Hello,

We spray rice and terraced fields for hire, working from pick-up trucks where there is no mains power. We would like you to design a petrol-electric multirotor drone for spraying crops. We expect to build about 200 a year, for our own crews and for other contractors.

It has to lift 15 kg (15 litres) of spray and empty the tank within 8 minutes, covering a strip at least 3 m wide from 2 m above the crop. One filling of fuel should last 15 minutes. Ready to fly, it may measure no more than 2.1 m along either side, because we take off from narrow field tracks. On the truck it stands between wheel arches 1,050 mm apart. One person must be able to pack it without tools, and two people lift it, so keep it under 26 kg dry.

If the engine stops with a full tank, we need a minute of controlled flight to get down. One failed rotor motor must not bring it down either. Landings are rough: it will touch down fully loaded on one side of its landing gear.

It works in temperatures up to 35 °C, in drizzle and in its own spray, and is hosed down every evening. Our filling lance is 30 mm across, and we use stock 110-degree flat-fan spray tips.

This is a middle-priced machine. Crews must be able to replace damaged parts at the depot.

Our works does milling, turning, sheet metal, welding, tube bending and plastic printing. Regular suppliers cast, forge, extrude, mould plastics and rubber, make circuit boards and apply coatings.

Regards,
Head of field operations

# The design

**What the aircraft has to lift**

The limit is 26 kg dry, and I aim at 20.5 kg. My estimate with an aluminium frame comes out higher, at 23.6 kg, so I size for that. With 15 kg of spray and 1 kg of fuel, take-off is 39.6 kg, or 388 N.

Three cases set the structure:
- full thrust and a gust, 160 N upward at the end of one arm
- touchdown on one skid, 388 N on two legs
- the engine stopping with a full tank

**Eight rotors inside 2.1 m**

Four single rotors would be simplest, but losing one motor leaves a corner with no lift. Eight rotors side by side survive that. In a ring, at 838 mm diameter and with tips just touching, they span 2.86 m. So I stack them in pairs on four arms. The pairs stand on a 1,000 mm square, and the swept width is 1,000 + 838 = 1,838 mm.

Each pair carries 97 N in hover and gives about 150 N at peak, so total thrust is 600 / 388 = 1.55 times the weight. If one rotor stops, its partner can give about 75 N. The opposite pair drops to 75 N and the other two rise to 119 N each, which still adds up to the weight. That leaves the partner nothing to steer with, so the flight controller has to be set to hold both these corners at 65 N and the other two at 129 N each, which keeps about 15 % in hand.

**Arms that fold past the wheel arches**

Folding only the blades leaves the pods 1,092 mm across, too wide for the truck. The arms therefore fold as well. Each swings 110° about an upright pin 320 mm from the centre, and the four pods end up in a pinwheel about 952 mm across.

The fold is a fork and a tongue in 7075 aluminium with square shoulders. One 6 mm steel pin is the hinge. A second, 41 mm away, locks the open arm and is held by a sprung catch. Nothing latches a folded arm, so it is strapped for transport. Four hook-and-loop straps, 30 × 900 mm, are to come in the box; they aren't in the model yet. Each ties a folded arm, close to its pod, to the next arm's root tube about 250 mm away, and so pulls it against its stop. Round both it needs about 630 mm.

The arm tubes are 38.1 mm in diameter. The outer one has a 1.2 mm wall: 160 N × 0.291 m at the tongue's mouth is 47 N m, or 37 MPa. The root tube has a 2 mm wall. At its outer clamp it sees 80 N m, or 41 MPa. A locating hole there, in its most stressed side, would make that about 46 MPa on the net section and perhaps 140 MPa at the hole's edge, and a crack there drops the aircraft. So the outer clamp's screw is only 6 mm long and ends short of the tube. The inner clamp's 10 mm screw goes into the wall, where little bending is left, and sets the tube upright alone. 6061-T6 holds 41 MPa statically; fatigue needs a test, and the stress at the fork's cross-bolt holes, in the tube's top and bottom, has to be worked out first.

**Tank above, engine below**

Slinging the tank under the hub would keep the load low. But it is about 348 mm wide, and the legs start only 283 mm apart. It goes on top, with a 52 mm deep sump let into the hub. The spray stays near the centre as it drains. The fuel tank is keyed into its front, and the engine hangs below on four rubber mounts.

The hub is two 1.9 mm 7075 plates, 50 mm apart, with the arms clamped between them. Carbon laminate would be lighter. Aluminium keeps within 26 kg on the estimate, suits a middle price, and lets a depot cut a new leg from stock tube.

**Motors, generator and battery**

I estimate 2.3 N m and 2,260 rpm at each rotor in full hover. The chosen outrunner is rated at 2.4 N m and peaks at 3.6 N m, so it drives the rotor directly. The margin is thin at take-off and grows as the tank empties. Two 6901 bearings carry each shaft, whose shoulder and circlip take thrust in both directions.

Eight motors at 2.3 N m × 237 rad/s need 4.4 kW at the shafts, about 5.2 kW from the 48 V bus. An 80 cc flat twin gives 6.5 kW at 11,500 rpm, which leaves 5.8 kW after the generator and its controller. The generator sits straight on the crankshaft and also starts the engine.

A 44.4 V, 4.5 Ah battery stores 200 Wh. That is 2.3 minutes of full hover on paper, at 117 A. A 30C pack gives 135 A, which would buy only about 10 % more thrust against gusts. I therefore take a 45C pack: its 202 A buy about 44 % more. I allow 8 mm more width and 0.2 kg for it. It also covers peaks in thrust.

The cylinders sit in the tank's shadow, away from the rotors' wash, so they are water-cooled. The two radiators hang under the rear arms, in the rotors' wash.

**Spraying**

A 1.5 m boom carries six tips in three pairs. Size 01 tips pass about 0.39 L/min each at 3 bar, so six pass 2.3 L/min and 15 litres last 6.4 minutes. The pump gives 4 L/min. The boom's outer halves fold by hand against a disc spring's friction, so a knock swings them back.

**Making 200 a year**

- Plates, lids and brackets are laser-cut, and some are bent. This needs no tooling and asks for flat blanks.
- Frame tubes are sawn from stock and drilled in jigs.
- Folds, motor bases, bells and leg sockets are milled or turned.
- Pod drums are welded to their arm sockets first and bored afterwards, so that welding distortion is cut away.
- Blades, foot tees and light lenses are injection-moulded. They need repeatable shapes, and the tees have draft.
- Hose clips, boom clamps and tray cranks are sintered in PA12, which allows split collars without a mould.
- Both tanks are rotationally moulded in HDPE, with rounded edges and walls of 2.2 and 1.8 mm. Their threaded necks are turned and spin-welded on.

Engine, motor and generator kits, pumps, radiators, battery, sensors and flight controller are bought.

**Leads and hoses through a fold**

Power and signal leads run inside the arms with slack for the fold. Rubber discs in the tubes take their pull. Each arm has a 60 A fuse and each speed controller a 40 A fuse, so a shorted bridge stops one rotor only. The rear coolant hoses lie outside in hook-and-loop ties and are long enough for the whole fold. A bright shield, bent from aluminium sheet, stands between the silencers and both carburettor and battery.

**Building and mending it**

Motors go into the pods and pods onto the arms. Legs, engine and boards go onto the bottom plate. Then the arms go in, the top plate closes the hub, and boom, battery, tanks and rotors follow. With the tanks lifted off, two lids open over the power plugs and flight controller without loosening an arm. Either motor comes out of its pod alone.

**Check against the brief**

- 15 kg of spray: lift not shown. Thrust peaks at an estimated 1.55 times the weight, but hover takes an estimated 2.3 of the motors' rated 2.4 N m; torque and heat must be measured, and larger motors fitted if need be. The tank holds 15 litres only when filled to the neck; to be tested.
- Emptying in 8 minutes: met, 6.4 minutes at the tips' nominal flow.
- 3 m strip: to be tested. The middle pair of tips sits 50 mm off centre.
- 15 minutes of flight: to be tested. Full hover's 5.2 kW on the bus takes about 5.8 kW at the crank, which at an assumed 0.5 kg/kWh burns 1 kg in about 20 minutes.
- 2.1 m open: met, 1,838 mm.
- 1,050 mm packed: met, about 952 mm.
- Packing by one person without tools: met for the folding, since pins, catches, ties, straps and hinges work by hand.
- 26 kg dry: open, as the 23.6 kg estimate leaves only 9 %; to be weighed complete with leads, hoses and coolant.
- One minute without the engine: 2.3 minutes on paper, at 117 A of the pack's 202 A, which leaves about 44 % more thrust against gusts; to be tested.
- One failed motor: thrust suffices on paper, but with a full tank its partner and its neighbours run at about 3.1 N m, well above their rated 2.4 N m, so the crew's handbook has to tell them to land at once. How long the motors bear it must be worked out; steering is to be tested.
- Landing on one skid: 194 N a leg puts 44 MPa in the tube at its socket. Impact, and its load on the plastic tees and on the hub's plate round the socket, are to be calculated, then tested.
- 35 °C, drizzle, chemicals and hosing: to be tested, once engine power and radiators are worked out for 35 °C. The power board needs a coating and the motors' bearings need seals; the model has neither yet.
- 30 mm lance: met, with a 34 mm opening.
- Stock 110-degree tips: met for those with a 15 mm flange, as drawn.
- Parts replaceable at the depot: met for legs, skids, blades and motors, which are screwed or bolted; a bonded arm or boom tube is replaced together with its fold half.
- Middle price: not costed; the bought kits need quotes before release.

One more weak spot is ground clearance. With the boom's clamps 127 mm above the floor, the middle tips would hang only about 15 mm above it, where any stubble reaches them. The clamps therefore sit at 187 mm, and the tips hang about 78 mm up, just higher than the undersides of the battery tray's rails. Taller stubble still reaches both. Its height is yet to be asked of the crews, and the legs lengthened to suit, with the boom's clamps and the rails' sockets in the foot tees set higher above the floor. The boom's ends stay nearly 80 mm below the lower rotors.

design.py (build123d, millimetres) builds the pieces and their assembly, and ends with product, the parts list, where each made piece names the folder of its shop programs. Its other words: bodies: what moves as one, the first standing still; joins: how the copies of a body hold; joints: a tree, each at 0 in the pose drawn; stops: copies that meet at the end of a range; loops: pins that close a linkage; springs: their two ends; cables: drawn only; order: each copy with the way it comes from, and how far; show: about six seconds of the product at work; carries: the load of its use; yearly: how many are made in a year; spec: the ratings, loads, sizes and flows of such a product; drives: what moves each axis; tools: tool points with their payload; balances: it walks, flies, swims or balances. Part 1 of 5:

FILE: design.py
import functools
import math

from build123d import *


# ---- Airframe. Heights are measured from the arms' axis, and the nose points to -y.
ARM_Z = 427  # arms' axis above the floor
POD_R = 500 * math.sqrt(2)  # the pods stand on a 1000 square
ARM_ANGLES = (-45, 45, 135, -135)  # front right, rear right, rear left, front left
ROTOR_SET = 46.5
GLUE = 0.1  # play of a bonded tube in its socket
M3, M4, M5 = 3.4, 4.5, 5.5  # clearance holes
TAPPING = 2.9  # thread-forming screws for plastics
TAPPING_PILOT = 2.4
COOLANT_TAIL, SUCTION_TAIL, SPRAY_TAIL, FUEL_TAIL = 6.5, 6, 4.6, 3.5  # for hoses 9 x 6, 8 x 5.5, 6 x 4 and 5 x 3

HUB_HALF = 25  # half the room between the plates
PLATE = 1.9
DECK, BELLY = HUB_HALF + PLATE, -HUB_HALF - PLATE  # outer faces of the plates
TOP_FLAT, BOTTOM_FLAT, HUB_CORNER = 187, 182, 122
BAND_FLAT, BAND_T, BAND_BEND = 179, 1.21, 2
TAB_X, TAB_W = 60, 12
BAND_BEARS, BAND_RELIEF = 100, 0.5  # the band carries the top plate only this far from its middle, so that the root clamps can close
CLAMP_AT = (168, 204)  # root clamps along each arm
CLAMP_T, CLAMP_W, CLAMP_BOLT, CLAMP_GAP, CLAMP_TAB, CLAMP_TAB_W = 7.94, 60, 24, 1.5, 12, 8
CLAMP_SLOT_PLAY = 0.7  # the clamps are cut from plate as rolled, and their slots take its thickest
MAST_X, MAST_Y, MAST_WALL, MAST_FOOT, MAST_TOP = 196, -45, 1, 0, 226
MAST_D = 7.938
MAST_SPIGOT, MAST_SEAT = 12, 8  # the base's upper end is M12 x 1
RESERVOIR_AT = (-204, 22)
LAMP_AT, SWITCH_AT = (-192, -14), (195, -68)
POWER_BOARD_AT, POWER_BOARD_SIZE, POWER_BOARD_CORNER, POWER_BOARD_HOLES = (0, 136), (150, 62), 4, (68, 24)
BOARD_T, BOARD_SPACER = 1.6, 5
CONTROLLER_AT = (0, -136)  # flight controller
CONVERTER_AT, RADIO_AT, RECTIFIER_AT = (-160, 0), (160, 0), (0, 146)
PUMP_AT, STRAINER_AT, METER_AT = (-52, -125), (57, -152), (-134, 14)
UNIT_SCREW = 16  # bought units hang on two screws, this far each side of their middle
DRAIN_AT = (80, -90)  # on the flat of the sump's floor
HATCH_Y, HATCH_SIZE, HATCH_RIM, HATCH_LID_T = 131, (146, 48), (10, 9), 1.21  # over the power plugs
GASKET_T, GASKET_ROOM = 1, 0.85  # free and squeezed
BAY_HALF, BAY_FRONT, BAY_RIM, BAY_SCREW_Y = 42, -161, (9, 7), (-132, -156)  # over the flight controller
NOSE_HOLE, SIDE_HOLE, SUPPLY_HOLE, GROMMET_D = (0, -97), (152, -56), (90, 156), 20  # cable holes
CABLE_HOLES = [NOSE_HOLE] + [(s * x, y) for x, y in (SIDE_HOLE, SUPPLY_HOLE) for s in (1, -1)]
ARM_PLUG_X, ARM_PLUG_PITCH, ARM_SIGNAL_X, ARM_PLUG_Y = 42, 7.2, 56, {"rear": -22, "front": -9}  # on the power board, at each side
SUPPLY_PAD_X, SUPPLY_PAD_Y, EDGE_PLUG_X, GENERATOR_PLUG = (36, 47), 18, 69, (-57, 25)

# ---- Arms and their folds
TUBE_D, ROOT_WALL, ARM_WALL = 38.1, 2, 1.2
ROOT_FROM, FOLD_R, FOLD_ANGLE = 162, 320, 110
FOLD_W, FOLD_H, TONGUE_H, FOLD_PLAY = 24, 23, 15, 0.1  # half sizes, and the play at each side of the tongue
KNUCKLE, SLOT_FLOOR, LOCK_Y, PIN_D = 7, 7.5, 17, 6
FOLD_BLANK, SLEEVE_D, CABLE_WAY, CROSS_HOLE = 78, 42, 24, 4.1
FORK_L, FORK_SEAT, FORK_BOLT = 44, 12, 23
TONGUE_L, TONGUE_SEAT, TONGUE_BOLTS = 96, 18, (27, 42)
SLEEVE_SCREW_X, LOCATING_HOLE = (-38.5, 75), 3.1  # a screw at each side of the fork's and the tongue's sleeve stands in the tube's wall
LOCK_FLANGE, LOCK_SINK = 10, 2.5  # the flange is a 90 degree cone, which pushes the catch aside as the pin goes in
CATCH_T, CATCH_TRAVEL, CATCH_KNOB = 1.9, 4, (22, 14)
BUSH_PROFILE, BUSH_BORE = [(3, 0), (3, CATCH_T + 0.2), (5, CATCH_T + 0.2), (5, 3)], 4.2  # the cross bolts are tight on these, and the catch slides under their flanges
SPRING_WIRE, SPRING_D, SPRING_COILS, SPRING_FREE, SPRING_FITTED = 0.5, 4.5, 10, 21.5, 16  # the catch's: 4.7 N shut, 8 N open
SPRING_X, POCKET_DEPTH = CATCH_KNOB[0] + 1.5, 4.8
SPRING_POCKET = (CATCH_KNOB[0] - 2.5, SPRING_X + SPRING_FITTED + 0.75), (CATCH_KNOB[1] - 2.5, CATCH_KNOB[1] + 2.5), 1.6
ARM_END = 47  # the tube ends this far from the pod's axis
LANE_Y, ROOT_GRIP_AT, GRIP_AT, GRIP_T, GRIP_SLOT = -6, 280, 638, 5, (5, 15.2)  # the cables pass beside the cross bolts, and are gripped before the fold and the pod
FORK_PROFILE = [(SLEEVE_D / 2 - 0.5, -FORK_L), (SLEEVE_D / 2, 0.5 - FORK_L), (SLEEVE_D / 2, -35), (FOLD_BLANK / 2, -12), (FOLD_BLANK / 2, KNUCKLE)]
TONGUE_PROFILE = [(SLEEVE_D / 2 - 0.5, TONGUE_L), (SLEEVE_D / 2, TONGUE_L - 0.5), (SLEEVE_D / 2, 53), (FOLD_BLANK / 2, 28), (FOLD_BLANK / 2, -KNUCKLE)]
SEAT_R = (TUBE_D + GLUE) / 2
FORK_BORE = [(SEAT_R + 0.5, -FORK_L), (SEAT_R, 0.5 - FORK_L), (SEAT_R, -FORK_SEAT), (CABLE_WAY / 2, -FORK_SEAT), (CABLE_WAY / 2, KNUCKLE)]
TONGUE_BORE = [(SEAT_R + 0.5, TONGUE_L), (SEAT_R, TONGUE_L - 0.5), (SEAT_R, TONGUE_SEAT), (CABLE_WAY / 2, TONGUE_SEAT), (CABLE_WAY / 2, -KNUCKLE)]
PIN_R = PIN_D / 2 - 0.015
CLIP_GROOVE = (5, 0.75, -2 * FOLD_H - 0.1)  # DIN 6799 size 5: diameter, width, upper flank
FOLD_PIN_PROFILE = [(PIN_R - 0.4, -49.5), (PIN_R, -49.1), (PIN_R, 0), (5, 0), (5, 1.5), (4.5, 2)]
LOCK_NECK = (4, -0.1, 5.5)  # diameter, from, to: the catch shuts only here, and two fingertips hook under the head
LOCK_PIN_PROFILE = [(PIN_R - 1, -47), (PIN_R, -45), (PIN_R, -LOCK_SINK), (LOCK_FLANGE / 2, -0.5), (LOCK_FLANGE / 2, LOCK_NECK[2]), (7, LOCK_NECK[2]), (7, 8), (6, 9)]

# ---- Pods
DRUM_D, DRUM_BORE, DRUM_HALF, DRUM_SEAM = 92, 88, 36, 25.5
WELD_STOCK = 0.4  # left in the bores and on the drum's ends, which are cut after welding
BASE_SCREW_Z, BASE_SCREW_ANGLES = 32, (45, 135, 225, 315)
VENT_D, VENT_Z, VENT_ANGLES = 2.2, 28.2, [7.5 * k for k in range(-19, 20) if 7.5 * k % 360 not in BASE_SCREW_ANGLES]  # they air and drain the motor, above the heat plate
SOCKET_D, SOCKET_L, SOCKET_LUG, SOCKET_LUG_H, SOCKET_LUG_END = 43, 112, 29, 7, 76
SOCKET_SCREWS, SOCKET_SCREW_Y, SOCKET_SLIT, SOCKET_SLIT_L = (-104, -86), 25, 1.5, 42
POD_SCREW_X = -58  # from below into the tube's wall: it sets the pod upright
WINDOW_W, WINDOW_H, WINDOW_Z, WINDOW_CORNER, LENS_R = 38, 17, 12.5, 3.5, 52
COVER_W, COVER_H, COVER_R = 48, 28, 47.2
SHELL, COVER_WALL = 1.6, 2  # walls of lens and cover
WINDOW_HOLE, COVER_HOLE, DRUM_WAY = (WINDOW_W + 0.4, WINDOW_H + 0.4, WINDOW_CORNER + 0.2), (COVER_W + 0.4, COVER_H + 0.4, COVER_H / 2 - 1.8), 25
DRUM_PROFILE, DRUM_INSIDE = ([(r - edge, DRUM_HALF), (r, DRUM_HALF - abs(edge)), (r, abs(edge) - DRUM_HALF), (r - edge, -DRUM_HALF)] for r, edge in ((DRUM_D / 2, 0.4), (DRUM_BORE / 2, -0.3)))
DRUM_SEAMS = [(DRUM_D - 1, z - 0.55, z + 0.55) for z in (DRUM_SEAM, -DRUM_SEAM)]
LIGHT_X, LIGHT_SCREW, LIGHT_SIZE, LIGHT_CORNER = 31.5, 13, (34, 40), 2

# ---- Motors, from the pod's middle
BASE_FOOT, BASE_WEB, BASE_TOP, BASE_CUP = 27, 39, 41.5, 33
GUTTER_R, GUTTER_TOP = 41, 29.5  # a ring behind the drum's vents, into which the base's pockets open
BASE_VENTS = (9, 26, 8)  # diameter, radius, count
STATOR_D, STATOR_BORE, STATOR_Z, STATOR_H = 72, 30, 47, 18
BEARING = (12, 24, 6)  # 6901
BEARING_Z = (BASE_WEB, 60)
HUB_TOP = BEARING_Z[1] + BEARING[2]
BELL_D, BELL_BORE, BELL_FOOT, BELL_CEILING, BELL_TOP, BELL_SEAM = 82, 79, 42.5, 80, 83, 65
MAGNET_Z, MAGNET_H, MAGNET_YOKE = 46, 20, 1.6  # the yoke is the steel ring behind the magnets
PILOT_D, PROP_CIRCLE, FLANGE_D, FLANGE_T = 10, 20, 28, 4
ESC_D, ESC_HOLES = 83, (32, 18.5)
HEAT_PLATE_D, HEAT_PLATE_T, HEAT_PAD_D = DRUM_BORE - 0.4, 1.21, DRUM_BORE + 0.6  # they take the speed controller's heat to the base, and shut the motor's water out of the drum
ESC_BACK = BASE_FOOT - HEAT_PLATE_T - GASKET_ROOM
ESC_SUPPLY_X, ESC_SUPPLY_Y, ESC_PLUG, PHASE_ANGLES = (-30, -22), 6, (-22, 19), (-45, 0, 45)  # its phase pads lie under three of the base's vents
BASE_PROFILE = [(GUTTER_R, BASE_FOOT), (GUTTER_R, GUTTER_TOP), (DRUM_BORE / 2 - 0.5, GUTTER_TOP), (DRUM_BORE / 2 - 0.03, GUTTER_TOP + 0.5), (DRUM_BORE / 2 - 0.03, DRUM_HALF), (DRUM_D / 2 - 0.4, DRUM_HALF),
                (DRUM_D / 2 - 0.4, DRUM_HALF + 1.5), (BELL_D / 2, BASE_TOP), (17, BASE_TOP), (17, STATOR_Z), (STATOR_BORE / 2 - 0.025, STATOR_Z), (STATOR_BORE / 2 - 0.025, HUB_TOP - 0.5), (STATOR_BORE / 2 - 0.5, HUB_TOP)]
BEARING_SEAT, JOURNAL = BEARING[1] / 2 - 0.005, BEARING[0] / 2 + 0.005  # 24 K7 and 12 k6
BASE_BORE = [(BASE_CUP, BASE_FOOT), (BASE_CUP, BASE_WEB), (BEARING_SEAT + 0.3, BASE_WEB), (BEARING_SEAT, BASE_WEB + 0.3), (BEARING_SEAT, BASE_WEB + BEARING[2]), (10.5, BASE_WEB + BEARING[2]),
             (10.5, BEARING_Z[1]), (BEARING_SEAT, BEARING_Z[1]), (BEARING_SEAT, HUB_TOP - 0.3), (BEARING_SEAT + 0.3, HUB_TOP)]
BELL_PROFILE = [(BELL_D / 2, BELL_FOOT), (BELL_D / 2, 71), (BELL_D / 2 - 1.5, 72.5), (19, 74.5), (16.5, 76.5), (16.5, BELL_TOP - 0.5), (16, BELL_TOP)]
BELL_INSIDE = [(BELL_BORE / 2 + 0.3, BELL_FOOT), (BELL_BORE / 2, BELL_FOOT + 0.5), (BELL_BORE / 2, MAGNET_Z + MAGNET_H), (38.5, MAGNET_Z + MAGNET_H), (38.5, 70.5), (15, 72.5), (15, BELL_CEILING),
               (PILOT_D / 2, BELL_CEILING), (PILOT_D / 2, BELL_TOP)]
SHAFT_PROFILE = [(BEARING[0] / 2 - 0.5, BASE_WEB - 3), (JOURNAL, BASE_WEB - 2.5), (JOURNAL, HUB_TOP), (7.6, HUB_TOP), (7.6, BELL_CEILING - FLANGE_T), (FLANGE_D / 2, BELL_CEILING - FLANGE_T),
                 (FLANGE_D / 2, BELL_CEILING), (PILOT_D / 2 - 0.015, BELL_CEILING), (PILOT_D / 2 - 0.015, BELL_TOP + 3), (PILOT_D / 2 - 0.5, BELL_TOP + 3.5)]
SHAFT_BORE, SHAFT_GROOVE = 7, (11.5, 1.1)  # the bore is blind; the groove is for DIN 471 size 12
SPACER_L, SPACER_BORE = BEARING_Z[1] - BEARING_Z[0] - BEARING[2], 12.1
SPACER_PROFILE = [(7.6, 0), (7.6, SPACER_L - 3), (10.2, SPACER_L - 3), (10.2, SPACER_L - 1), (7.6, SPACER_L - 1), (7.6, SPACER_L)]

# ---- Rotors
ROTOR_R, PIVOT_R, BLADE_FOLD = 419, 38, 90
HOLDER_T, HOLDER_W, HOLDER_CAP_T, SHOULDER_HOLE, SHOULDER_L = 4, 26, 3.42, 6.1, 16
ROOT_R, ROOT_T, ROOT_NECK, BLADE_WASHER = 11, 7, 24, 1
BLADE_Z = BELL_TOP + HOLDER_T + BLADE_WASHER + ROOT_T / 2
HOLDER_H = HOLDER_T + ROOT_T + 2 * BLADE_WASHER
BLADE_EDGE = 0.9  # thickness of the leading and trailing edge
BLADE_ROWS = [  # radius, leading edge, trailing edge, pitch angle, thickness, share of it above the chord
    (56, 9.5, -9.5, 0, 6.2, 0.5), (72, 11, -11.5, 5, 6.2, 0.55), (90, 12.5, -20, 15, 5.6, 0.65), (108, 13.5, -32, 21, 4.8, 0.8), (130, 14.5, -38, 22, 4.4, 0.85), (180, 14.5, -33, 20, 4.1, 0.85),
    (260, 12.5, -22.5, 17, 3.5, 0.85), (340, 10, -13.5, 15, 2.7, 0.85), (402, 7.5, -7.5, 13, 2, 0.85), (414, 6, -5.5, 13, 1.7, 0.85), (ROTOR_R, 2.5, -2.5, 13, 1.3, 0.85)]
BLADE_STATIONS = [*range(56, 140, 9), *range(150, 391, 20), 402, 409, 414, 417, ROTOR_R]

# ---- Landing gear
LEG_LEAN, LEG_Y, LEG_D, LEG_WALL = 20, 92, 25.4, 1.2
FOOT_R = 22
SKID_X, SKID_Z, SKID_D, SKID_WALL, SKID_HALF = 279, FOOT_R - ARM_Z, 19.05, 1.2, 282
LEG_SPAN = (BELLY - SKID_Z) / math.cos(math.radians(LEG_LEAN))  # from the skid to the hub
LEG_FLOOR, LEG_HEAD, LEG_SOCKET_L, LEG_BOLT = 14, 20, 54, 20  # LEG_BOLT: from each end of the tube
LEG_SOCKET_D, LEG_SLEEVE_D, LEG_CIRCLE = 36, 31, 11.3
TEE_H, TEE_HALF, TEE_WALL = 92, 22, 2.8
RAIL_Z, RAIL_D, RAIL_WALL, RAIL_SEAT, RAIL_MOUTH = -346, 12.7, 1, 18, 44
RAIL_UP = (RAIL_Z - SKID_Z) / math.cos(math.radians(LEG_LEAN))
TEE_SCREW, SKID_SCREW, TEE_BOLT_HOLE = 35, 17, 3.2
END_FOOT_Y, END_FOOT_HALF, MID_FOOT_Y, MID_FOOT_HALF = 259, 32, 141, 26
TRAY_X, TRAY_CRANK, TRAY_ROD, TRAY_RISE, TRAY_ROD_D, TRAY_ROD_WALL = 13, 66, 43, 33, 7.938, 1
SHELF_T, SHELF_BARS = 1.52, (-37, 62)
SHELF_BEND, SHELF_LIP, SHELF_TAB_W, SHELF_WINDOW = 1.6, 11, 22, 28  # a lip at each end of the battery
BATTERY_SIZE, BATTERY_Y, BATTERY_STRAPS = (60, 146, 84), 48, (8, 100)
ANTENNA_Z, COOLANT_PUMP_Z, COOLANT_PUMP_OUT = -173, -246, 35
COLLAR_WALL, EAR, THREAD_EAR, SLIT = 2.8, 3.5, 8.5, 1.2

# ---- Boom
BOOM_Y, BOOM_RISE, BOOM_D, BOOM_WALL, BOOM_HALF = -200, 5, 15.875, 0.8, 748
STAY_Z, STAY_FROM, STAY_TO = -240, 18, 11  # the middle tips hang no lower than the rails
BOOM_FOLD, BOOM_ANGLE, BOOM_SEAT, BOOM_START = 297, 90, 15, 5
HINGE_R, HINGE_L, HINGE_NECK, HINGE_PLAY, HINGE_HOLE = 11, 38, 17, 0.1, 6.1
DISC_SPRING, DISC_ROOM = (12.5, 6.2, 0.7, 1), 0.8  # DIN 2093 A: outside, bore, thickness, free height; the lock nut is set to this room
NOZZLE_END, NOZZLE_MID, HOSE_DROP, HOSE_D = 684, 50, 24, 6
CLIP_AT, FEED_AT = 506, 200
NOZZLE_FORK, NOZZLE_STEM, NOZZLE_BRANCH, NOZZLE_ANGLE = 42, 42, 49, 45
NOZZLE_THREAD, NOZZLE_PITCH, TIP_FLANGE, STEM_L, STEM_SPIGOT, STEM_WAY = 17, 1.5, 3, 18, 8, 4
STEM_PROFILE = [(STEM_SPIGOT / 2 - 0.5, -STEM_L - 8), (STEM_SPIGOT / 2 - 0.05, -STEM_L - 7.5), (STEM_SPIGOT / 2 - 0.05, -STEM_L), (6, -STEM_L), (NOZZLE_THREAD / 2, 3 - STEM_L), (NOZZLE_THREAD / 2, -0.5), (NOZZLE_THREAD / 2 - 0.5, 0)]
STEM_ROOM = (10, -13)  # for the tip's strainer: diameter, floor

# ---- Tanks, from the face that they stand on
PAD_T, TANK_PAD_T, PAD_SIZE = 4.76, 6.35, (48, 18)  # foam, and the solid rubber that keeps the full tank 2 above the bolts' heads
TANK_Z = DECK + TANK_PAD_T
TANK_WALL, FUEL_WALL, TANK_ROUND = 2.2, 1.8, 14
TANK_ROWS = [  # height, half width, front, rear, front corner and rear corner along the diagonal
    (0, 164, 152, 158, 185, 197), (24, 172, 163, 169, 198, 208), (90, 174, 165, 170, 201, 210), (146, 138, 103, 112, 161, 167)]
TANK_SEAM_Y, TANK_PARTING = 45, 84
SUMP = (128, 122, 92, 140, DECK + HUB_HALF)  # half width, front, rear, diagonal, depth; it stands on pads on the bottom plate
FUEL_HALF, FUEL_FRONT, FUEL_REAR, TANK_GAP = 47, 209, 84, 1
KEY_HALF, KEY_Y, KEY_Z, KEY_ROUND = 68, (-138, -117), (10, 66), 5  # the fuel tank's two wings are keyed into the spray tank
KEY_GAP, KEY_FOAM_WALL, KEY_FOAM_T, KEY_FOAM_X = 3, 4, 12.7, 49  # a foam ring on each wing is squeezed in the gap
BOSS_AT, BOSS_D, BOSS_TOP = (-144, 0), 14, 140  # a blind spare port
SPRAY_NECK = (143, 44, 170, 34)  # y, thread diameter, top, opening
AIR_BRIDGE_D, AIR_BRIDGE_SINK, AIR_BRIDGE_BLEND = 20, 0.3, 1.5  # a hollow bead from the roof to the filler lets the air out as the tank fills
FUEL_NECK = (-116, 56, 170, 46)
NECK_FOOT, NECK_SPIGOT, NECK_STEP, NECK_PITCH = 152, 3, 3, 3
SEAL_T, SEAL_SQUEEZE = 2, 0.3
SEAL_ROOM = SEAL_T - SEAL_SQUEEZE
FLUTE_D, FLUTE_OUT, FLUTE_RIM, CAP_TOP, CAP_VENT = 6.35, 1.4, 4, 5, 4
CAP_THREAD_L, SKIRT_PLAY = 8, 0.6  # a filler cap is free after 2.7 turns; its skirt is plain
# Screw caps, from the end of their neck: diameter, mouth, top, edge radius, thread, its start, roof, vent or opening, flutes
SPRAY_CAP = (54, -23, CAP_TOP, 3, SPRAY_NECK[1], -CAP_THREAD_L, SEAL_ROOM, CAP_VENT, 18)
FUEL_CAP = (68, -19, CAP_TOP, 3, FUEL_NECK[1], -CAP_THREAD_L, SEAL_ROOM, CAP_VENT, 24)
NOZZLE_CAP = (24, -13, 5.5, 2, NOZZLE_THREAD, -13, TIP_FLANGE, 10, 8)
FUEL_OUTLET_Y, FUEL_PORT_D, LEVEL_AT, PORT_D = -195, 6, (104, 88), 10
STRAP_X, STRAP_W, STRAP_T = 80, 30, 1.5
ANCHOR_Y, ANCHOR_SIZE, ANCHOR_SCREW, ANCHOR_WAIST, ANCHOR_SLOT = 173, (56, 14, 9), 22, (3, 8), 4.2

# ---- Engine and what goes with it
ENGINE_Z, ENGINE_BOLTS = -97, (24, 26)
MOUNT_AT, CUSHION_H, CUSHION_HOLE = (72, 46), 9, 14
CRADLE_T, CRADLE_BEND, CRADLE_FRONT = 2.28, 3, 66
CRADLE_Z = BELLY - CUSHION_H  # its upper face
SILENCER_X, SILENCER_Z, SILENCER_Y, SILENCER_D, SILENCER_WALL = 58, -170, (-135, 35), 57.15, 0.6
EXHAUST_DROP, EXHAUST_SCREW, EXHAUST_T, PIPE_D, PIPE_WALL, PIPE_L, DISC_T = 33, 35, 4.76, 19.05, 0.8, 17, 0.76
SADDLE_Y, SADDLE_T = 26, 1.21
OUTLET_Y, OUTLET_R, OUTLET_DIP = -18, 42, 45  # the outlets blow outward and down between the legs, ahead of the coolant pump and its hose
SHIELD_DROP, SHIELD_SCREW, SHIELD_SPACER, SHIELD_T, SHIELD_BEND = 39, 20, 20, 0.91, 1
SHIELD_HALF, SHIELD_DEPTH, SHIELD_FOOT, SHIELD_Y, SHIELD_FRONT, SHIELD_WING = 25.5, 48, 68, (-33, 42), -88, (-26, 18)
GENERATOR_Y, GENERATOR_H, GENERATOR_D, GENERATOR_WEB, CRANK_D = 52, 28, 88, 87, 15
GENERATOR_YOKE = 2.2  # its poles are wider than the motors', so its steel ring is thicker
GENERATOR_PROFILE = [(51.5, 47), (51.5, 89), (49.5, 91), (14, 91), (14, 102.5), (13.5, 103)]
GENERATOR_INSIDE = [(49.5, 47), (49.5, 81), (48.5, 81), (48.5, GENERATOR_WEB), (CRANK_D / 2, GENERATOR_WEB), (CRANK_D / 2, 103)]
CARB_Y, THROTTLE_Z, THROTTLE_ARM, THROTTLE_SWING, SERVO_X = -58, -114, 14, 37.5, 46
LINK_Y, LINK_T, LINK_EYE = -CRADLE_FRONT - 15.2, 1.21, 2.6
SERVO_HOLES = (-19.2, 8.6)
IGNITION_AT, COIL_AT = (-126, -152), (-122, -106)  # x and height on the cradle's flange

# ---- Cooling
RADIATOR_R, RADIATOR_SIZE, RADIATOR_TOP, RADIATOR_BARB = 538, (136, 92, 28), -28.2, (25, -9)
HANGER_X, HANGER_SCREW, GUARD_T = 47, 41, 1.21
RESERVOIR_H, RESERVOIR_THREAD, RESERVOIR_FLOOR, RESERVOIR_TAIL_L, VALVE_THREAD = 118, 39, 12, 44, 8
RESERVOIR_PROFILE = [(19.5, 0), (20.5, 1), (20.5, RESERVOIR_H - 12), (RESERVOIR_THREAD / 2, RESERVOIR_H - 12), (RESERVOIR_THREAD / 2, RESERVOIR_H - 0.8), (RESERVOIR_THREAD / 2 - 0.8, RESERVOIR_H)]
RESERVOIR_BORE = [(5, 0), (5, RESERVOIR_FLOOR), (17.5, RESERVOIR_FLOOR), (17.5, RESERVOIR_H)]
RESERVOIR_CAP_PROFILE = [(21, -10), (21.5, -9.5), (21.5, 4.5), (20, 6)]
PUMP_TAIL_TOP, MAKE_UP_AT = 38, (0, -12)  # the pump's second inlet takes the reservoir's hose

# ---- Nose
NOSE_Y, NOSE_T, NOSE_BEND, NOSE_W, NOSE_SCREWS = -160, 3.42, 4, 48, (13, -142)
CAMERA_Z, BAR_Z, RADAR_Z = -69, -107, -188

CUT = Mode.SUBTRACT
FRONT, SIDE = Plane.XZ, Plane.YZ
ALONG_X = Plane((0, 0, 0), (0, 1, 0), (1, 0, 0))
ALONG_Y = Plane((0, 0, 0), (1, 0, 0), (0, 1, 0))
BOTH = (1, -1)


def sin(angle):
    return math.sin(math.radians(angle))


def cos(angle):
    return math.cos(math.radians(angle))


def polar(radius, angle):
    return radius * cos(angle), radius * sin(angle)


def corners(x, y):
    return [(x, y), (-x, y), (-x, -y), (x, -y)]


def turned_by(point, angle):
    return point[0] * cos(angle) - point[1] * sin(angle), point[0] * sin(angle) + point[1] * cos(angle)


def leg_x(z):
    return SKID_X - (z - SKID_Z) * sin(LEG_LEAN) / cos(LEG_LEAN)


ROOT_BOLTS = [turned_by((x, s * CLAMP_BOLT), a) for a in ARM_ANGLES for x in CLAMP_AT for s in BOTH]
LEG_TOPS = corners(leg_x(BELLY), LEG_Y)
LEG_HOLES = [(x + math.copysign(1, x) * u, y + v) for x, y in LEG_TOPS for u, v in (polar(LEG_CIRCLE, a) for a in (0, 120, 240))]
LEG_SCREWS = [p for p in LEG_HOLES if min(math.dist(p, b) for b in ROOT_BOLTS) > 1]  # the third hole of each socket takes a root bolt
CLAMP_SCREWS = [polar(x, a) for a in ARM_ANGLES for x in CLAMP_AT]
HATCH_LID = [size + 2 * rim for size, rim in zip(HATCH_SIZE, HATCH_RIM)]
HATCH_SCREWS = [(k * (HATCH_SIZE[0] + HATCH_RIM[0]) / 2, HATCH_Y + s * (HATCH_SIZE[1] + HATCH_RIM[1]) / 2) for k in (-1, 0, 1) for s in BOTH]
BAY_SCREWS = [(s * (BAY_HALF + BAY_RIM[0] / 2), y) for y in BAY_SCREW_Y for s in BOTH]
ROOT_NUTS = [b for b in ROOT_BOLTS if min(math.dist(p, b) for p in LEG_HOLES) > 1]
UNDER_SCREWS = [(PUMP_AT[0], PUMP_AT[1] + s * UNIT_SCREW) for s in BOTH] + [(x, y + s * UNIT_SCREW) for x, y in (STRAINER_AT, METER_AT) for s in BOTH] + [
    (RECTIFIER_AT[0] + s * 2 * UNIT_SCREW, RECTIFIER_AT[1]) for s in BOTH]
INSIDE_SCREWS = [(x, y + s * UNIT_SCREW) for x, y in (CONVERTER_AT, RADIO_AT) for s in BOTH]
POWER_BOARD_SCREWS = [(POWER_BOARD_AT[0] + x, POWER_BOARD_AT[1] + y) for x, y in corners(*POWER_BOARD_HOLES)]
ANCHOR_SCREWS = [(x + s * ANCHOR_SCREW, y) for x, y in corners(STRAP_X, ANCHOR_Y) for s in BOTH]
PROP_HOLES = [polar(PROP_CIRCLE / 2, a) for a in (45, 135, 225, 315)]
RAIL_HALF = leg_x(RAIL_Z) - RAIL_SEAT
STAY_X = leg_x(STAY_Z)
HANGER_AT = STAY_X / cos(BOOM_RISE)


# ---- Features that many pieces use; each acts on the part that is being built

def outline(points, plane=Plane.XY):
    """A face through points (u, v), or (u, v, radius) for a round corner."""
    with BuildSketch(plane) as face:
        Polygon(*[p[:2] for p in points], align=None)
        for u, v, radius in (p for p in points if len(p) > 2):
            fillet(min(face.vertices(), key=lambda c: math.hypot(c.X - u, c.Y - v)), radius)
    return face.sketch


def prism(points, start, end, plane=Plane.XY, mode=Mode.ADD):
    """An outline, extruded along its plane's normal."""
    extrude(outline(points, plane.offset(start)), end - start, dir=plane.z_dir, mode=mode)


def turn(points, plane=Plane.XY, mode=Mode.ADD):
    """A half section (radius, height), revolved about its plane's normal."""
    revolve(outline(points, Plane(plane.origin, plane.x_dir, -plane.y_dir)), Axis(plane.origin, plane.z_dir), mode=mode)


def solid(profile):
    """A turned profile, closed on the axis."""
    return [(0, profile[0][1]), *profile, (0, profile[-1][1])]


def rod(d, start, end, mode=Mode.ADD):
    """A round boss or a drilled hole between two points."""
    way = Vector(end) - Vector(start)
    with Locations(Plane(start, z_dir=way).location):
        Cylinder(d / 2, way.length, align=(Align.CENTER, Align.CENTER, Align.MIN), mode=mode)


def post(d, z0, z1, places=((0, 0),), mode=Mode.ADD):
    """Upright bosses or holes."""
    with Locations(*[(x, y, (z0 + z1) / 2) for x, y in places]):
        Cylinder(d / 2, abs(z1 - z0), mode=mode)


def block(xs, ys, zs, radius=0, axis="z", mode=Mode.ADD):
    """A block between limits, with the edges along one axis rounded."""
    plane, us, vs, ws = {"z": (Plane.XY, xs, ys, zs), "x": (SIDE, ys, zs, xs), "y": (FRONT, xs, zs, (-ys[0], -ys[1]))}[axis]
    points = [(us[i], vs[j], radius)[:3 if radius else 2] for i, j in ((0, 0), (1, 0), (1, 1), (0, 1))]
    prism(points, min(ws), max(ws), plane, mode)


def about(size, middle=0):
    return middle - size / 2, middle + size / 2


def grown(limits, by):
    return limits[0] - by, limits[1] + by


def collar(d, length, plane=Plane.XY):
    """A split ring about the plane's normal. Its ears point along the plane's x, and a tapping screw draws them shut."""
    ear = d / 2 + 4.5
    turn(solid([(d / 2 + COLLAR_WALL, -length / 2), (d / 2 + COLLAR_WALL, length / 2)]), plane)
    prism([(0, -SLIT / 2 - THREAD_EAR), (ear + 4, -SLIT / 2 - THREAD_EAR, 1.5), (ear + 4, SLIT / 2 + EAR, 1.5), (0, SLIT / 2 + EAR)], -4.5, 4.5, plane)
    turn(solid([(d / 2 + 0.05, -length), (d / 2 + 0.05, length)]), plane, CUT)
    prism([(0, -SLIT / 2), (ear + 5, -SLIT / 2), (ear + 5, SLIT / 2), (0, SLIT / 2)], -length, length, plane, CUT)
    rod(3.2, plane.from_local_coords((ear + 1, 0, 0)), plane.from_local_coords((ear + 1, 8, 0)), CUT)
    rod(TAPPING_PILOT, plane.from_local_coords((ear + 1, 0, 0)), plane.from_local_coords((ear + 1, -SLIT - THREAD_EAR, 0)), CUT)


def facing(point, way):
    """The place of a screw or nut whose z points this way."""
    return Plane(point, z_dir=way).location


def collar_screw(d, plane=Plane.XY):
    return plane.location * facing((d / 2 + 5.5, SLIT / 2 + EAR, 0), (0, 1, 0))


def make_tube(d, wall, start, end, holes=()):
    """A length of tube along z. Holes are (z, diameter, angle round the tube, through both walls)."""
    with BuildPart() as tube:
        post(d, start, end)
        post(d - 2 * wall, start, end, mode=CUT)
        for z, size, angle, through in holes:
            rod(size, (*polar(d, angle), z), (*polar(-d * through, angle), z), CUT)
    return tube.part


# ---- Standard parts

def make_button_screw(d, length):
    """ISO 7380."""
    head, high, key = {3: (5.7, 1.65, 2), 4: (7.6, 2.2, 2.5), 5: (9.5, 2.75, 3), 6: (10.5, 3.3, 4)}[d]
    with BuildPart() as screw:
        turn(solid([(0.38 * d, -length), (d / 2, 0.12 * d - length), (d / 2, 0), (head / 2, 0), (head / 2, 0.15 * high), (0.44 * head, 0.5 * high), (0.27 * head, high)]))
        prism([polar(key / 2 / cos(30), 60 * k) for k in range(6)], 0.4 * high, high, mode=CUT)
    return screw.part


def make_cap_screw(d, length):
    """ISO 4762."""
    head, key = {2: (3.8, 1.5), 3: (5.5, 2.5), 4: (7, 3)}[d]
    with BuildPart() as screw:
        turn(solid([(0.38 * d, -length), (d / 2, 0.12 * d - length), (d / 2, 0), (head / 2, 0), (head / 2, 0.9 * d), (0.45 * head, d)]))
        prism([polar(key / 2 / cos(30), 60 * k) for k in range(6)], 0.45 * d, d, mode=CUT)
    return screw.part


def make_tapping_screw(length):
    with BuildPart() as screw:
        turn(solid([(0.3, -length), (TAPPING / 2, 2.3 - length), (TAPPING / 2, 0), (2.75, 0), (2.75, 1.4), (1.8, 2.4)]))
        block(about(3), about(0.7), (1.1, 2.4), mode=CUT)
        block(about(0.7), about(3), (1.1, 2.4), mode=CUT)
    return screw.part


def make_lock_nut(d):
    """ISO 10511."""
    flats, body, high = {3: (5.5, 2.4, 4), 4: (7, 3.2, 5), 5: (8, 4.7, 6.2), 6: (10, 5.2, 7), 12: (18, 10.8, 14.4)}[d]
    with BuildPart() as nut:
        prism([polar(flats / 2 / cos(30), 60 * k) for k in range(6)], 0, body)
        turn(solid([(0.47 * flats, body), (0.4 * flats, high)]))
        post(d, 0, high, mode=CUT)
    return nut.part


def make_thin_nut(d, flats, high):
    """ISO 4035."""
    with BuildPart() as nut:
        prism([polar(flats / 2 / cos(30), 60 * k) for k in range(6)], 0, high)
        post(d, 0, high, mode=CUT)
    return nut.part


def make_ring(bore, outside, high):
    """A washer, spacer, sleeve or bearing ring."""
    with BuildPart() as ring:
        post(outside, 0, high)
        post(bore, 0, high, mode=CUT)
    return ring.part


def make_e_clip(groove, outside, thick):
    """DIN 6799."""
    with BuildPart() as clip:
        post(outside, 0, thick)
        post(groove, 0, thick, mode=CUT)
        prism([(0, -0.41 * groove), (outside, -0.6 * groove), (outside, 0.6 * groove), (0, 0.41 * groove)], 0, thick, mode=CUT)
    return clip.part


def make_circlip():
    """DIN 471, 12 x 1."""
    thick, lug, back, hole, wide, gap = 1, 3.3, 1.8, 1.7, 3.4, 3.3
    inner, across = SHAFT_GROOVE[0] / 2, gap / 2 + wide / 2
    with BuildPart() as clip:
        with BuildSketch() as flat:
            with Locations((0, 0.2 * back)):
                Circle(inner + 0.8 * back)
            with Locations((-across, -0.6 * inner), (across, -0.6 * inner)):
                Rectangle(wide, inner + lug, align=(Align.CENTER, Align.MAX))
            Circle(inner + lug, mode=Mode.INTERSECT)
            Circle(inner, mode=CUT)
            Rectangle(gap, inner + 2 * lug, align=(Align.CENTER, Align.MAX), mode=CUT)
            fillet(flat.vertices(), 0.15 * back)
            down = math.sqrt((inner + lug - hole) ** 2 - across**2)
            with Locations((-across, -down), (across, -down)):
                Circle(hole / 2, mode=CUT)
        extrude(amount=thick)
    return clip.part


def make_grommet():
    with BuildPart() as grommet:
        bore, r, lip = (d / 2 for d in (GROMMET_D - 5, GROMMET_D, GROMMET_D + 4))
        turn([(bore, -2, 0.8), (lip, -2, 1.5), (lip, 0), (r, 0), (r, PLATE), (lip, PLATE), (lip, PLATE + 2, 1.5), (bore, PLATE + 2, 0.8)])
    return grommet.part


def make_blade_bolt():
    """ISO 7379, 6 x 16, M5; the shoulder ends at z = 0."""
    with BuildPart() as bolt:
        turn(solid([(2, -9.5), (2.5, -9), (2.5, -2.4), (1.93, -2.4), (1.93, 0), (2.8, 0), (3, 0.2), (3, SHOULDER_L), (5, SHOULDER_L), (5, SHOULDER_L + 4.1), (4.6, SHOULDER_L + 4.5)]))
        prism([polar(1.5 / cos(30), 60 * k) for k in range(6)], SHOULDER_L + 2.1, SHOULDER_L + 4.5, mode=CUT)
    return bolt.part


def make_disc_spring():
    """DIN 2093 A, at its free height; the bolt's head squeezes it by 0.2."""
    outside, bore, thick, high = DISC_SPRING
    with BuildPart() as disc:
        turn([(outside / 2, 0), (outside / 2, thick), (bore / 2, high), (bore / 2, high - thick)])
    return disc.part


# ---- Hub

def octagon(flat, left_ear, right_ear):
    """The hub's outline, with an ear at each side."""
    c = HUB_CORNER
    return [(-c, -flat, 8), (c, -flat, 8), (flat, -c, 8), *right_ear, (flat, c, 8), (c, flat, 8), (-c, flat, 8), (-flat, c, 8), *left_ear, (-flat, -c, 8)]


def ear(side, flat, reach, y0, y1):
    points = [(side * flat, y0 - 8, 5), (side * reach, y0, 8), (side * reach, y1, 8), (side * flat, y1 + 8, 5)]
    return points[::side]


def sump_outline(grow, radius):
    """The sump in plan, without the notch for the fuel tank."""
    half, front, rear, diagonal = SUMP[0] + grow, SUMP[1] + grow, SUMP[2] + grow, (SUMP[3] + grow) * math.sqrt(2)
    right = [(diagonal - front, -front, radius), (half, half - diagonal, radius), (half, diagonal - half, radius), (diagonal - rear, rear, radius)]
    return right + [(-x, y, r) for x, y, r in right[::-1]]


def plate_holes():
    """What both plates have: root bolts, mast seats and the band's slots."""
    post(M4, 0, PLATE, ROOT_BOLTS, CUT)
    post(MAST_SPIGOT + 0.2, 0, PLATE, [(s * MAST_X, MAST_Y) for s in BOTH], CUT)
    with PolarLocations(BAND_FLAT - BAND_T / 2, 4), Locations(*[(0, s * TAB_X, PLATE / 2) for s in BOTH]):
        Box(BAND_T + 0.4, TAB_W + 0.4, PLATE, mode=CUT)


def make_top_plate():
    bay = [(-BAY_HALF, -SUMP[1] - 3, 3), (-BAY_HALF, BAY_FRONT, 4), (BAY_HALF, BAY_FRONT, 4), (BAY_HALF, -SUMP[1] - 3, 3)]
    with BuildPart() as plate:
        left = [(-TOP_FLAT, 54, 5), (-226, 38, 12), (-226, 4, 12), (-208, MAST_Y - 10, 8), (-TOP_FLAT, MAST_Y - 18, 5)]
        prism(octagon(TOP_FLAT, left, ear(1, TOP_FLAT, 208, SWITCH_AT[1] - 8, MAST_Y + 10)), 0, PLATE)
        prism(sump_outline(3, 12) + bay, 0, PLATE, mode=CUT)
        block(about(HATCH_SIZE[0]), about(HATCH_SIZE[1], HATCH_Y), (0, PLATE), 6, mode=CUT)
        plate_holes()
        post(3, 0, PLATE, HATCH_SCREWS + BAY_SCREWS, CUT)
        post(M3, 0, PLATE, ANCHOR_SCREWS, CUT)
        post(10.2, 0, PLATE, [RESERVOIR_AT], CUT)
        post(8.2, 0, PLATE, [LAMP_AT], CUT)
        post(6.2, 0, PLATE, [SWITCH_AT], CUT)
    return plate.part


def make_hatch_sheet(thick, opening):
    with BuildPart() as sheet:
        block(about(HATCH_LID[0]), about(HATCH_LID[1], HATCH_Y), (0, thick), 5)
        if opening:
            block(about(HATCH_SIZE[0]), about(HATCH_SIZE[1], HATCH_Y), (0, thick), 6, mode=CUT)
        post(M3, 0, thick, HATCH_SCREWS, CUT)
    return sheet.part


def make_hatch_lid():
    """Keeps what runs down the tank off the power board"""
    return make_hatch_sheet(HATCH_LID_T, False)


def make_hatch_gasket():
    return make_hatch_sheet(GASKET_T, True)


def make_bay_lid():
    """Covers the flight controller; its tongue reaches into the sump's notch and carries the fuel tank"""
    half, tongue, step = BAY_HALF + BAY_RIM[0], FUEL_HALF - 2, -SUMP[1] - 4
    right = [(half, BAY_FRONT - BAY_RIM[1], 4), (half, step, 3), (tongue, step, 2), (tongue, -FUEL_REAR - 3, 6)]
    with BuildPart() as lid:
        prism(right + [(-x, y, r) for x, y, r in right[::-1]], 0, PLATE)
        post(M3, 0, PLATE, BAY_SCREWS, CUT)
    return lid.part


def make_bottom_plate():
    with BuildPart() as plate:
        prism(octagon(BOTTOM_FLAT, *[ear(s, BOTTOM_FLAT, 207, MAST_Y - 10, MAST_Y + 10) for s in (-1, 1)]), 0, PLATE)
        block(about(104), about(130), (0, PLATE), 20, mode=CUT)  # windows for lightness
        for s in BOTH:
            block((s * 88, s * 126), about(76), (0, PLATE), 12, mode=CUT)
        plate_holes()
        with PolarLocations(0, 4, ARM_ANGLES[0]), Locations(*[(x, s * CLAMP_TAB, PLATE / 2) for x in CLAMP_AT for s in BOTH]):
            Box(CLAMP_T + CLAMP_SLOT_PLAY, CLAMP_TAB_W + 0.3, PLATE, mode=CUT)
        post(M4, 0, PLATE, LEG_SCREWS + CLAMP_SCREWS + nose_screws(), CUT)
        post(M5, 0, PLATE, corners(*MOUNT_AT), CUT)
        post(M3, 0, PLATE, UNDER_SCREWS + INSIDE_SCREWS + POWER_BOARD_SCREWS, CUT)
        post(24, 0, PLATE, [DRAIN_AT], CUT)
        post(GROMMET_D, 0, PLATE, CABLE_HOLES, CUT)
    return plate.part


def nose_screws():
    return [(s * NOSE_SCREWS[0], NOSE_SCREWS[1]) for s in BOTH]


def bent_strip(path, thick, radius):
    """The section of a bent sheet. The path runs along one face through the bends' corners, with the metal to its left."""
    lefts = [Vector(a[1] - b[1], b[0] - a[0]).normalized() for a, b in zip(path, path[1:])]
    near, far = [], []
    for point, before, after in zip(path, lefts[:1] + lefts, lefts + lefts[-1:]):
        across = Vector(point) + (before + after) * (thick / (1 + before.dot(after)))
        turns = before.cross(after).Z
        radii = [(), ()] if abs(turns) < 1e-6 else [(radius + thick,), (radius,)][::1 if turns > 0 else -1]
        near.append((*point, *radii[0]))
        far.append((across.X, across.Y, *radii[1]))
    return near + far[::-1]


BAND_PATH = [(1 - HUB_CORNER + 0.5, -BAND_FLAT), (HUB_CORNER - 0.5, -BAND_FLAT), (BAND_FLAT - 0.7, -HUB_CORNER - 0.2)]


def make_hub_band():
    """One side of the hub and the corner after it; its tabs stand in the plates."""
    with BuildPart() as band:
        prism(bent_strip(BAND_PATH, BAND_T, BAND_BEND), -HUB_HALF + 0.1, HUB_HALF - 0.1)
        for s in BOTH:
            block(about(TAB_W, s * TAB_X), (-BAND_FLAT, BAND_T - BAND_FLAT), about(2 * DECK - 0.2))
            block((s * BAND_BEARS, s * TOP_FLAT), (-TOP_FLAT, 0), (HUB_HALF - 0.1 - BAND_RELIEF, HUB_HALF), mode=CUT)
        rod(TUBE_D + 0.7, (*polar(200, -45), 0), (*polar(225, -45), 0), CUT)
    return band.part


def root_clamp_blank():
    with BuildPart() as blank:
        block(about(CLAMP_W), about(2 * HUB_HALF), about(CLAMP_T), 1.5)
        for s in BOTH:
            block(about(CLAMP_TAB_W, s * CLAMP_TAB), (BELLY + 0.1, -HUB_HALF), about(CLAMP_T))
        post(TUBE_D + GLUE, -CLAMP_T, CLAMP_T, mode=CUT)
        block((0, CLAMP_W), about(CLAMP_GAP), about(CLAMP_T), mode=CUT)
    return blank.part


def make_root_clamp():
    """A slit block for an arm's root tube, which the root bolts draw shut. Its tabs stand in the bottom plate, and a screw holds it there;
    at the inner clamp it goes on into the tube's wall, which sets the fold upright"""
    blank = root_clamp_blank()
    with BuildPart() as clamp:
        add(blank)
        for s in BOTH:
            rod(M4, (s * CLAMP_BOLT, -HUB_HALF, 0), (s * CLAMP_BOLT, HUB_HALF, 0), CUT)
        rod(4, (0, -HUB_HALF, 0), (0, 0, 0), CUT)
    return clamp.part


MAST_BASE_PROFILE = [(MAST_SPIGOT / 2 - 0.4, BELLY), (MAST_SPIGOT / 2, BELLY + 0.4), (MAST_SPIGOT / 2, -HUB_HALF), (8, -HUB_HALF), (8, HUB_HALF), (MAST_SPIGOT / 2, HUB_HALF), (MAST_SPIGOT / 2, DECK + 7), (MAST_SPIGOT / 2 - 1, DECK + 8)]
MAST_BASE_BORE = [(2.25, BELLY), (2.25, MAST_FOOT), (MAST_SEAT / 2, MAST_FOOT), (MAST_SEAT / 2, DECK + 8)]
MAST_TUBE = (MAST_D, MAST_WALL, MAST_FOOT, MAST_TOP)
MAST_BASE_GROOVES = [(12, z - 2, z + 2) for z in (-14, 0, 14)]


def groove(d, z0, z1, outside=60):
    turn([(d / 2, z0), (outside, z0), (outside, z1), (d / 2, z1)], mode=CUT)


def make_mast_base():
    with BuildPart() as base:
        turn(MAST_BASE_PROFILE + MAST_BASE_BORE[::-1])
        for sizes in MAST_BASE_GROOVES:
            groove(*sizes)
    return base.part


def make_mast():
    return make_tube(*MAST_TUBE)


def make_board(size, corner, holes, *leads):
    """Leads are the large holes that wires are soldered into: diameter, places."""
    with BuildPart() as board:
        if size[0] > 2 * corner:
            block(about(size[0]), about(size[1]), (0, BOARD_T), corner)
        else:
            post(size[0], 0, BOARD_T)
        for d, places in ((3.2, holes), *leads):
            post(d, 0, BOARD_T, places, CUT)
    return board.part


POWER_BOARD = POWER_BOARD_SIZE, POWER_BOARD_CORNER, corners(*POWER_BOARD_HOLES)
ESC_BOARD = (ESC_D, ESC_D), ESC_D / 2, corners(*ESC_HOLES)
PHASE_PADS = [polar(BASE_VENTS[1], a) for a in PHASE_ANGLES]
LIGHT_BOARD = LIGHT_SIZE, LIGHT_CORNER, [(s * LIGHT_SCREW, 0) for s in BOTH]


def make_power_board():
    return make_board(*POWER_BOARD, (4.4, [(s * x, SUPPLY_PAD_Y) for s in BOTH for x in SUPPLY_PAD_X]))


def make_speed_controller():
    return make_board(*ESC_BOARD, (3.75, [(x, s * ESC_SUPPLY_Y) for s in BOTH for x in ESC_SUPPLY_X]), (3, PHASE_PADS))


def make_light_board():
    return make_board(*LIGHT_BOARD)


def make_pad(thick=PAD_T):
    with BuildPart() as pad:
        block(about(PAD_SIZE[0]), about(PAD_SIZE[1]), (0, thick), 3)
    return pad.part


def make_tank_pad():
    return make_pad(TANK_PAD_T)


# ---- Arms

ROOT_TUBE = (TUBE_D, ROOT_WALL, ROOT_FROM - FOLD_R, -FORK_SEAT,
             [(-FORK_BOLT, CROSS_HOLE, 90, True), (SLEEVE_SCREW_X[0], LOCATING_HOLE, 0, True), (CLAMP_AT[0] - FOLD_R, CROSS_HOLE, 270, False)])  # none at the outer clamp, where the tube is bent most
ARM_TUBE = (TUBE_D, ARM_WALL, TONGUE_SEAT, POD_R - ARM_END - FOLD_R,
            [*[(x, CROSS_HOLE, 90, True) for x in TONGUE_BOLTS], (SLEEVE_SCREW_X[1], LOCATING_HOLE, 0, True), (POD_R + POD_SCREW_X - FOLD_R, LOCATING_HOLE, 270, False)])


def make_root_tube():
    return make_tube(*ROOT_TUBE)


def make_arm_tube():
    return make_tube(*ARM_TUBE)


PIN_HOLES, EAR_Y, SHOULDER = [(0, -FOLD_W), (0, LOCK_Y)], -FOLD_W - KNUCKLE, KNUCKLE + FOLD_PLAY
RAMP = math.degrees(math.atan2(-KNUCKLE, -SLOT_FLOOR) - math.acos(KNUCKLE / math.hypot(KNUCKLE, SLOT_FLOOR))) + FOLD_ANGLE  # meets the slot's edge when folded
FORK_PLAN = [(-FORK_L - 0.5, FOLD_W), (KNUCKLE, FOLD_W, KNUCKLE), (KNUCKLE, EAR_Y, KNUCKLE), (-10, EAR_Y, 6), (-26, -FOLD_W, 9), (-FORK_L - 0.5, -FOLD_W)]
TONGUE_PLAN = [(TONGUE_L + 0.5, FOLD_W), (-KNUCKLE, FOLD_W, KNUCKLE), (-KNUCKLE, -FOLD_W + KNUCKLE * (1 + cos(RAMP)) / sin(RAMP), KNUCKLE), (KNUCKLE / cos(RAMP), -FOLD_W, 9), (TONGUE_L + 0.5, -FOLD_W)]
TONGUE_SHOULDER = [(40, -FOLD_W), (SHOULDER + 2, -FOLD_W), (SHOULDER, 2 - FOLD_W), (SHOULDER, FOLD_W + 10)]

def make_fold_fork():
    """The fixed half of a fold; x runs outward from the pins."""
    with BuildPart() as fork:
        turn(FORK_PROFILE + FORK_BORE[::-1], ALONG_X)
        prism(FORK_PLAN, -FOLD_H, FOLD_H, mode=Mode.INTERSECT)
        block((-SLOT_FLOOR, KNUCKLE), about(80), about(2 * (TONGUE_H + FOLD_PLAY)), mode=CUT)
        post(PIN_D, -FOLD_H, FOLD_H, PIN_HOLES, CUT)
        turn(solid([(PIN_D / 2, -LOCK_SINK), (PIN_D / 2 + LOCK_SINK, 0)]), Plane((0, LOCK_Y, FOLD_H)), CUT)
        post(CROSS_HOLE, -FOLD_H, FOLD_H, [(-FORK_BOLT, 0)], CUT)
        rod(3, (SLEEVE_SCREW_X[0], -FOLD_W, 0), (SLEEVE_SCREW_X[0], FOLD_W, 0), CUT)
    return fork.part


def make_fold_tongue():
    """The moving half. Its shoulders meet the fork when the arm is open, and its ramp meets the fork's ear when it is folded."""
    with BuildPart() as tongue:
        prism(TONGUE_PLAN, -FOLD_H, FOLD_H)
        for s in BOTH:
            prism([*TONGUE_SHOULDER, (-20, FOLD_W + 10), (-20, -40), (40, -40)], *sorted((s * TONGUE_H, s * FOLD_H)), mode=CUT)
        turn(TONGUE_PROFILE + TONGUE_BORE[::-1], ALONG_X, Mode.INTERSECT)
        post(PIN_D, -FOLD_H, FOLD_H, PIN_HOLES, CUT)
        post(CROSS_HOLE, -FOLD_H, FOLD_H, [(x, 0) for x in TONGUE_BOLTS], CUT)
        block(*SPRING_POCKET[:2], (FOLD_H - POCKET_DEPTH, FOLD_H), SPRING_POCKET[2], mode=CUT)
        rod(3, (SLEEVE_SCREW_X[1], -FOLD_W, 0), (SLEEVE_SCREW_X[1], FOLD_W, 0), CUT)
    return tongue.part


def make_fold_pin():
    d, wide, flank = CLIP_GROOVE
    with BuildPart() as pin:
        turn(solid(FOLD_PIN_PROFILE))
        groove(d, flank - wide, flank)
    return pin.part


def make_lock_pin():
    with BuildPart() as pin:
        turn(solid(LOCK_PIN_PROFILE))
        groove(*LOCK_NECK)
    return pin.part


def make_pin_catch():
    """Slides on two bushes and covers its spring; its nose lies over the lock pin's flange. The thumb knob is a cap screw, set tight on this plate with threadlocker:
    its shank runs free in the tongue's pocket, where the spring bears on it."""
    first, last = TONGUE_BOLTS[0] - CATCH_TRAVEL, TONGUE_BOLTS[1]
    nose, bush = LOCK_NECK[0] / 2 + 0.2, BUSH_PROFILE[0][0]
    with BuildPart() as catch:
        prism([(nose, LOCK_Y + 5, 1.5), (nose, LOCK_Y - 5, 1.5), (13, -7, 4), (last + 7, -7, 5), (last + 7, 9, 5), (last + 1, LOCK_Y + 2, 4), (12, LOCK_Y + 5, 6)], 0, CATCH_T)
        block((first - bush - 0.05, last + bush + 0.05), about(2 * bush + 0.3), (0, CATCH_T), bush + 0.1, mode=CUT)
        post(3, 0, CATCH_T, [CATCH_KNOB], CUT)
    return catch.part


def make_catch_bush():
    with BuildPart() as bush:
        turn(solid(BUSH_PROFILE))
        post(BUSH_BORE, 0, BUSH_PROFILE[-1][1], mode=CUT)
    return bush.part


def make_catch_spring():
    return make_ring(SPRING_D - 2 * SPRING_WIRE, SPRING_D, SPRING_FITTED)


def make_grip(wall):
    """A rubber disc in a tube that takes the cables' pull"""
    with BuildPart() as grip:
        post(TUBE_D - 2 * wall + 0.8, 0, GRIP_T)
        block(about(GRIP_SLOT[0] + 0.2, LANE_Y), about(GRIP_SLOT[1] + 0.2, 0.4), (0, GRIP_T), GRIP_SLOT[0] / 2, mode=CUT)
    return grip.part


def make_root_grip():
    return make_grip(ROOT_WALL)


def make_cable_grip():
    return make_grip(ARM_WALL)


# ---- Pods

def socket_section():
    """The extruded section of the arm socket: a ring with two lugs."""
    with BuildSketch() as section:
        Circle(SOCKET_D / 2)
        RectangleRounded(2 * SOCKET_LUG, 2 * SOCKET_LUG_H, 1.5)
        fillet([v for v in section.vertices() if abs(abs(v.Y) - SOCKET_LUG_H) < 0.01 and abs(v.X) < SOCKET_D / 2], 0.8)
        Circle(SEAT_R - WELD_STOCK, mode=CUT)
    return section.sketch


SOCKET_WAIST = [(-SOCKET_LUG_END - 14, 40), (-SOCKET_LUG_END + 4, SOCKET_D / 2 + 0.3, 9), (-32, SOCKET_D / 2 + 0.3), (-32, 40)]


def make_pod_socket():
    with BuildPart() as socket:
        extrude(ALONG_X.offset(-SOCKET_L) * socket_section(), SOCKET_L - 30, dir=(1, 0, 0))
        for s in BOTH:
            prism([(x, s * y, *corner) for x, y, *corner in SOCKET_WAIST], -20, 20, mode=CUT)
        post(DRUM_D, -30, 30, mode=CUT)
        rod(2 * SEAT_R, (-SOCKET_L, 0, 0), (-ARM_END, 0, 0), CUT)  # the tube stops on the step
        post(3, -SOCKET_D, 0, [(POD_SCREW_X, 0)], CUT)
        block((-SOCKET_L, SOCKET_SLIT_L - SOCKET_L), about(70), about(SOCKET_SLIT), mode=CUT)
        post(M3, 0, SOCKET_LUG_H, socket_screws(), CUT)
        post(3, -SOCKET_LUG_H, 0, socket_screws(), CUT)
    return socket.part


def socket_screws():
    return [(x, s * SOCKET_SCREW_Y) for x in SOCKET_SCREWS for s in BOTH]


def make_pod_drum():
    with BuildPart() as drum:
        turn(DRUM_PROFILE + DRUM_INSIDE[::-1])
        for s, seam in zip(BOTH, DRUM_SEAMS):
            groove(*seam)
            block((30, 50), about(WINDOW_HOLE[0]), about(WINDOW_HOLE[1], s * WINDOW_Z), WINDOW_HOLE[2], "x", CUT)
            block(about(COVER_HOLE[0]), (s * 30, s * 50), about(COVER_HOLE[1]), COVER_HOLE[2], "y", CUT)
        rod(DRUM_WAY, (-50, 0, 0), (-30, 0, 0), CUT)  # cable way
        with Locations(*[Location((0, 0, s * BASE_SCREW_Z), a) for s in BOTH for a in BASE_SCREW_ANGLES]):
            rod(M3, (40, 0, 0), (50, 0, 0), CUT)
        with Locations(*[Location((0, 0, VENT_Z), a) for a in VENT_ANGLES]):
            rod(VENT_D, (40, 0, 0), (50, 0, 0), CUT)
    return drum.part


def window_body(flange, windows, front, inset):
    """A moulding that goes into the drum from inside, along x: a curved flange, and a dome for each window (z, width, height, corner)."""
    with BuildPart() as body:
        for z, w, h, corner in windows:
            with BuildSketch(SIDE.offset(34)), Locations((0, z)):
                RectangleRounded(w - 2 * inset, h - 2 * inset, corner - inset)
            extrude(amount=20, taper=1)
        post(2 * (front - inset), -30, 30, mode=Mode.INTERSECT)
        if not inset:
            with BuildPart(mode=Mode.ADD):
                block((20, 50), about(flange[0]), about(flange[1]), flange[2], "x")
                post(DRUM_BORE - 0.1, -30, 30, mode=Mode.INTERSECT)
            post(DRUM_BORE - 0.1 - 2 * SHELL, -30, 30, mode=CUT)
    return body.part


LENS = (WINDOW_W + 6, 2 * WINDOW_Z + WINDOW_H + 4, 4), [(s * WINDOW_Z, WINDOW_W, WINDOW_H, WINDOW_CORNER) for s in BOTH], LENS_R
COVER = (COVER_W + 5, COVER_H + 5, COVER_H / 2), [(0, COVER_W, COVER_H, COVER_H / 2 - 2)], COVER_R


def make_light_lens():
    outside, room = window_body(*LENS, 0), window_body(*LENS, SHELL)
    with BuildPart() as lens:
        add(outside)
        add(room, mode=CUT)
        for s in BOTH:  # posts for the light board
            axis = ALONG_X.shift_origin((0, s * LIGHT_SCREW, 0))
            turn(solid([(2.9, LIGHT_X), (3.05, 41)]), axis)
            turn(solid([(TAPPING_PILOT / 2 + 0.05, LIGHT_X), (TAPPING_PILOT / 2 - 0.05, LIGHT_X + 8.6)]), axis, CUT)
    return lens.part


def make_pod_cover():
    outside, room = window_body(*COVER, 0), window_body(*COVER, COVER_WALL)
    with BuildPart() as cover:
        add(outside)
        add(room, mode=CUT)
    return cover.part
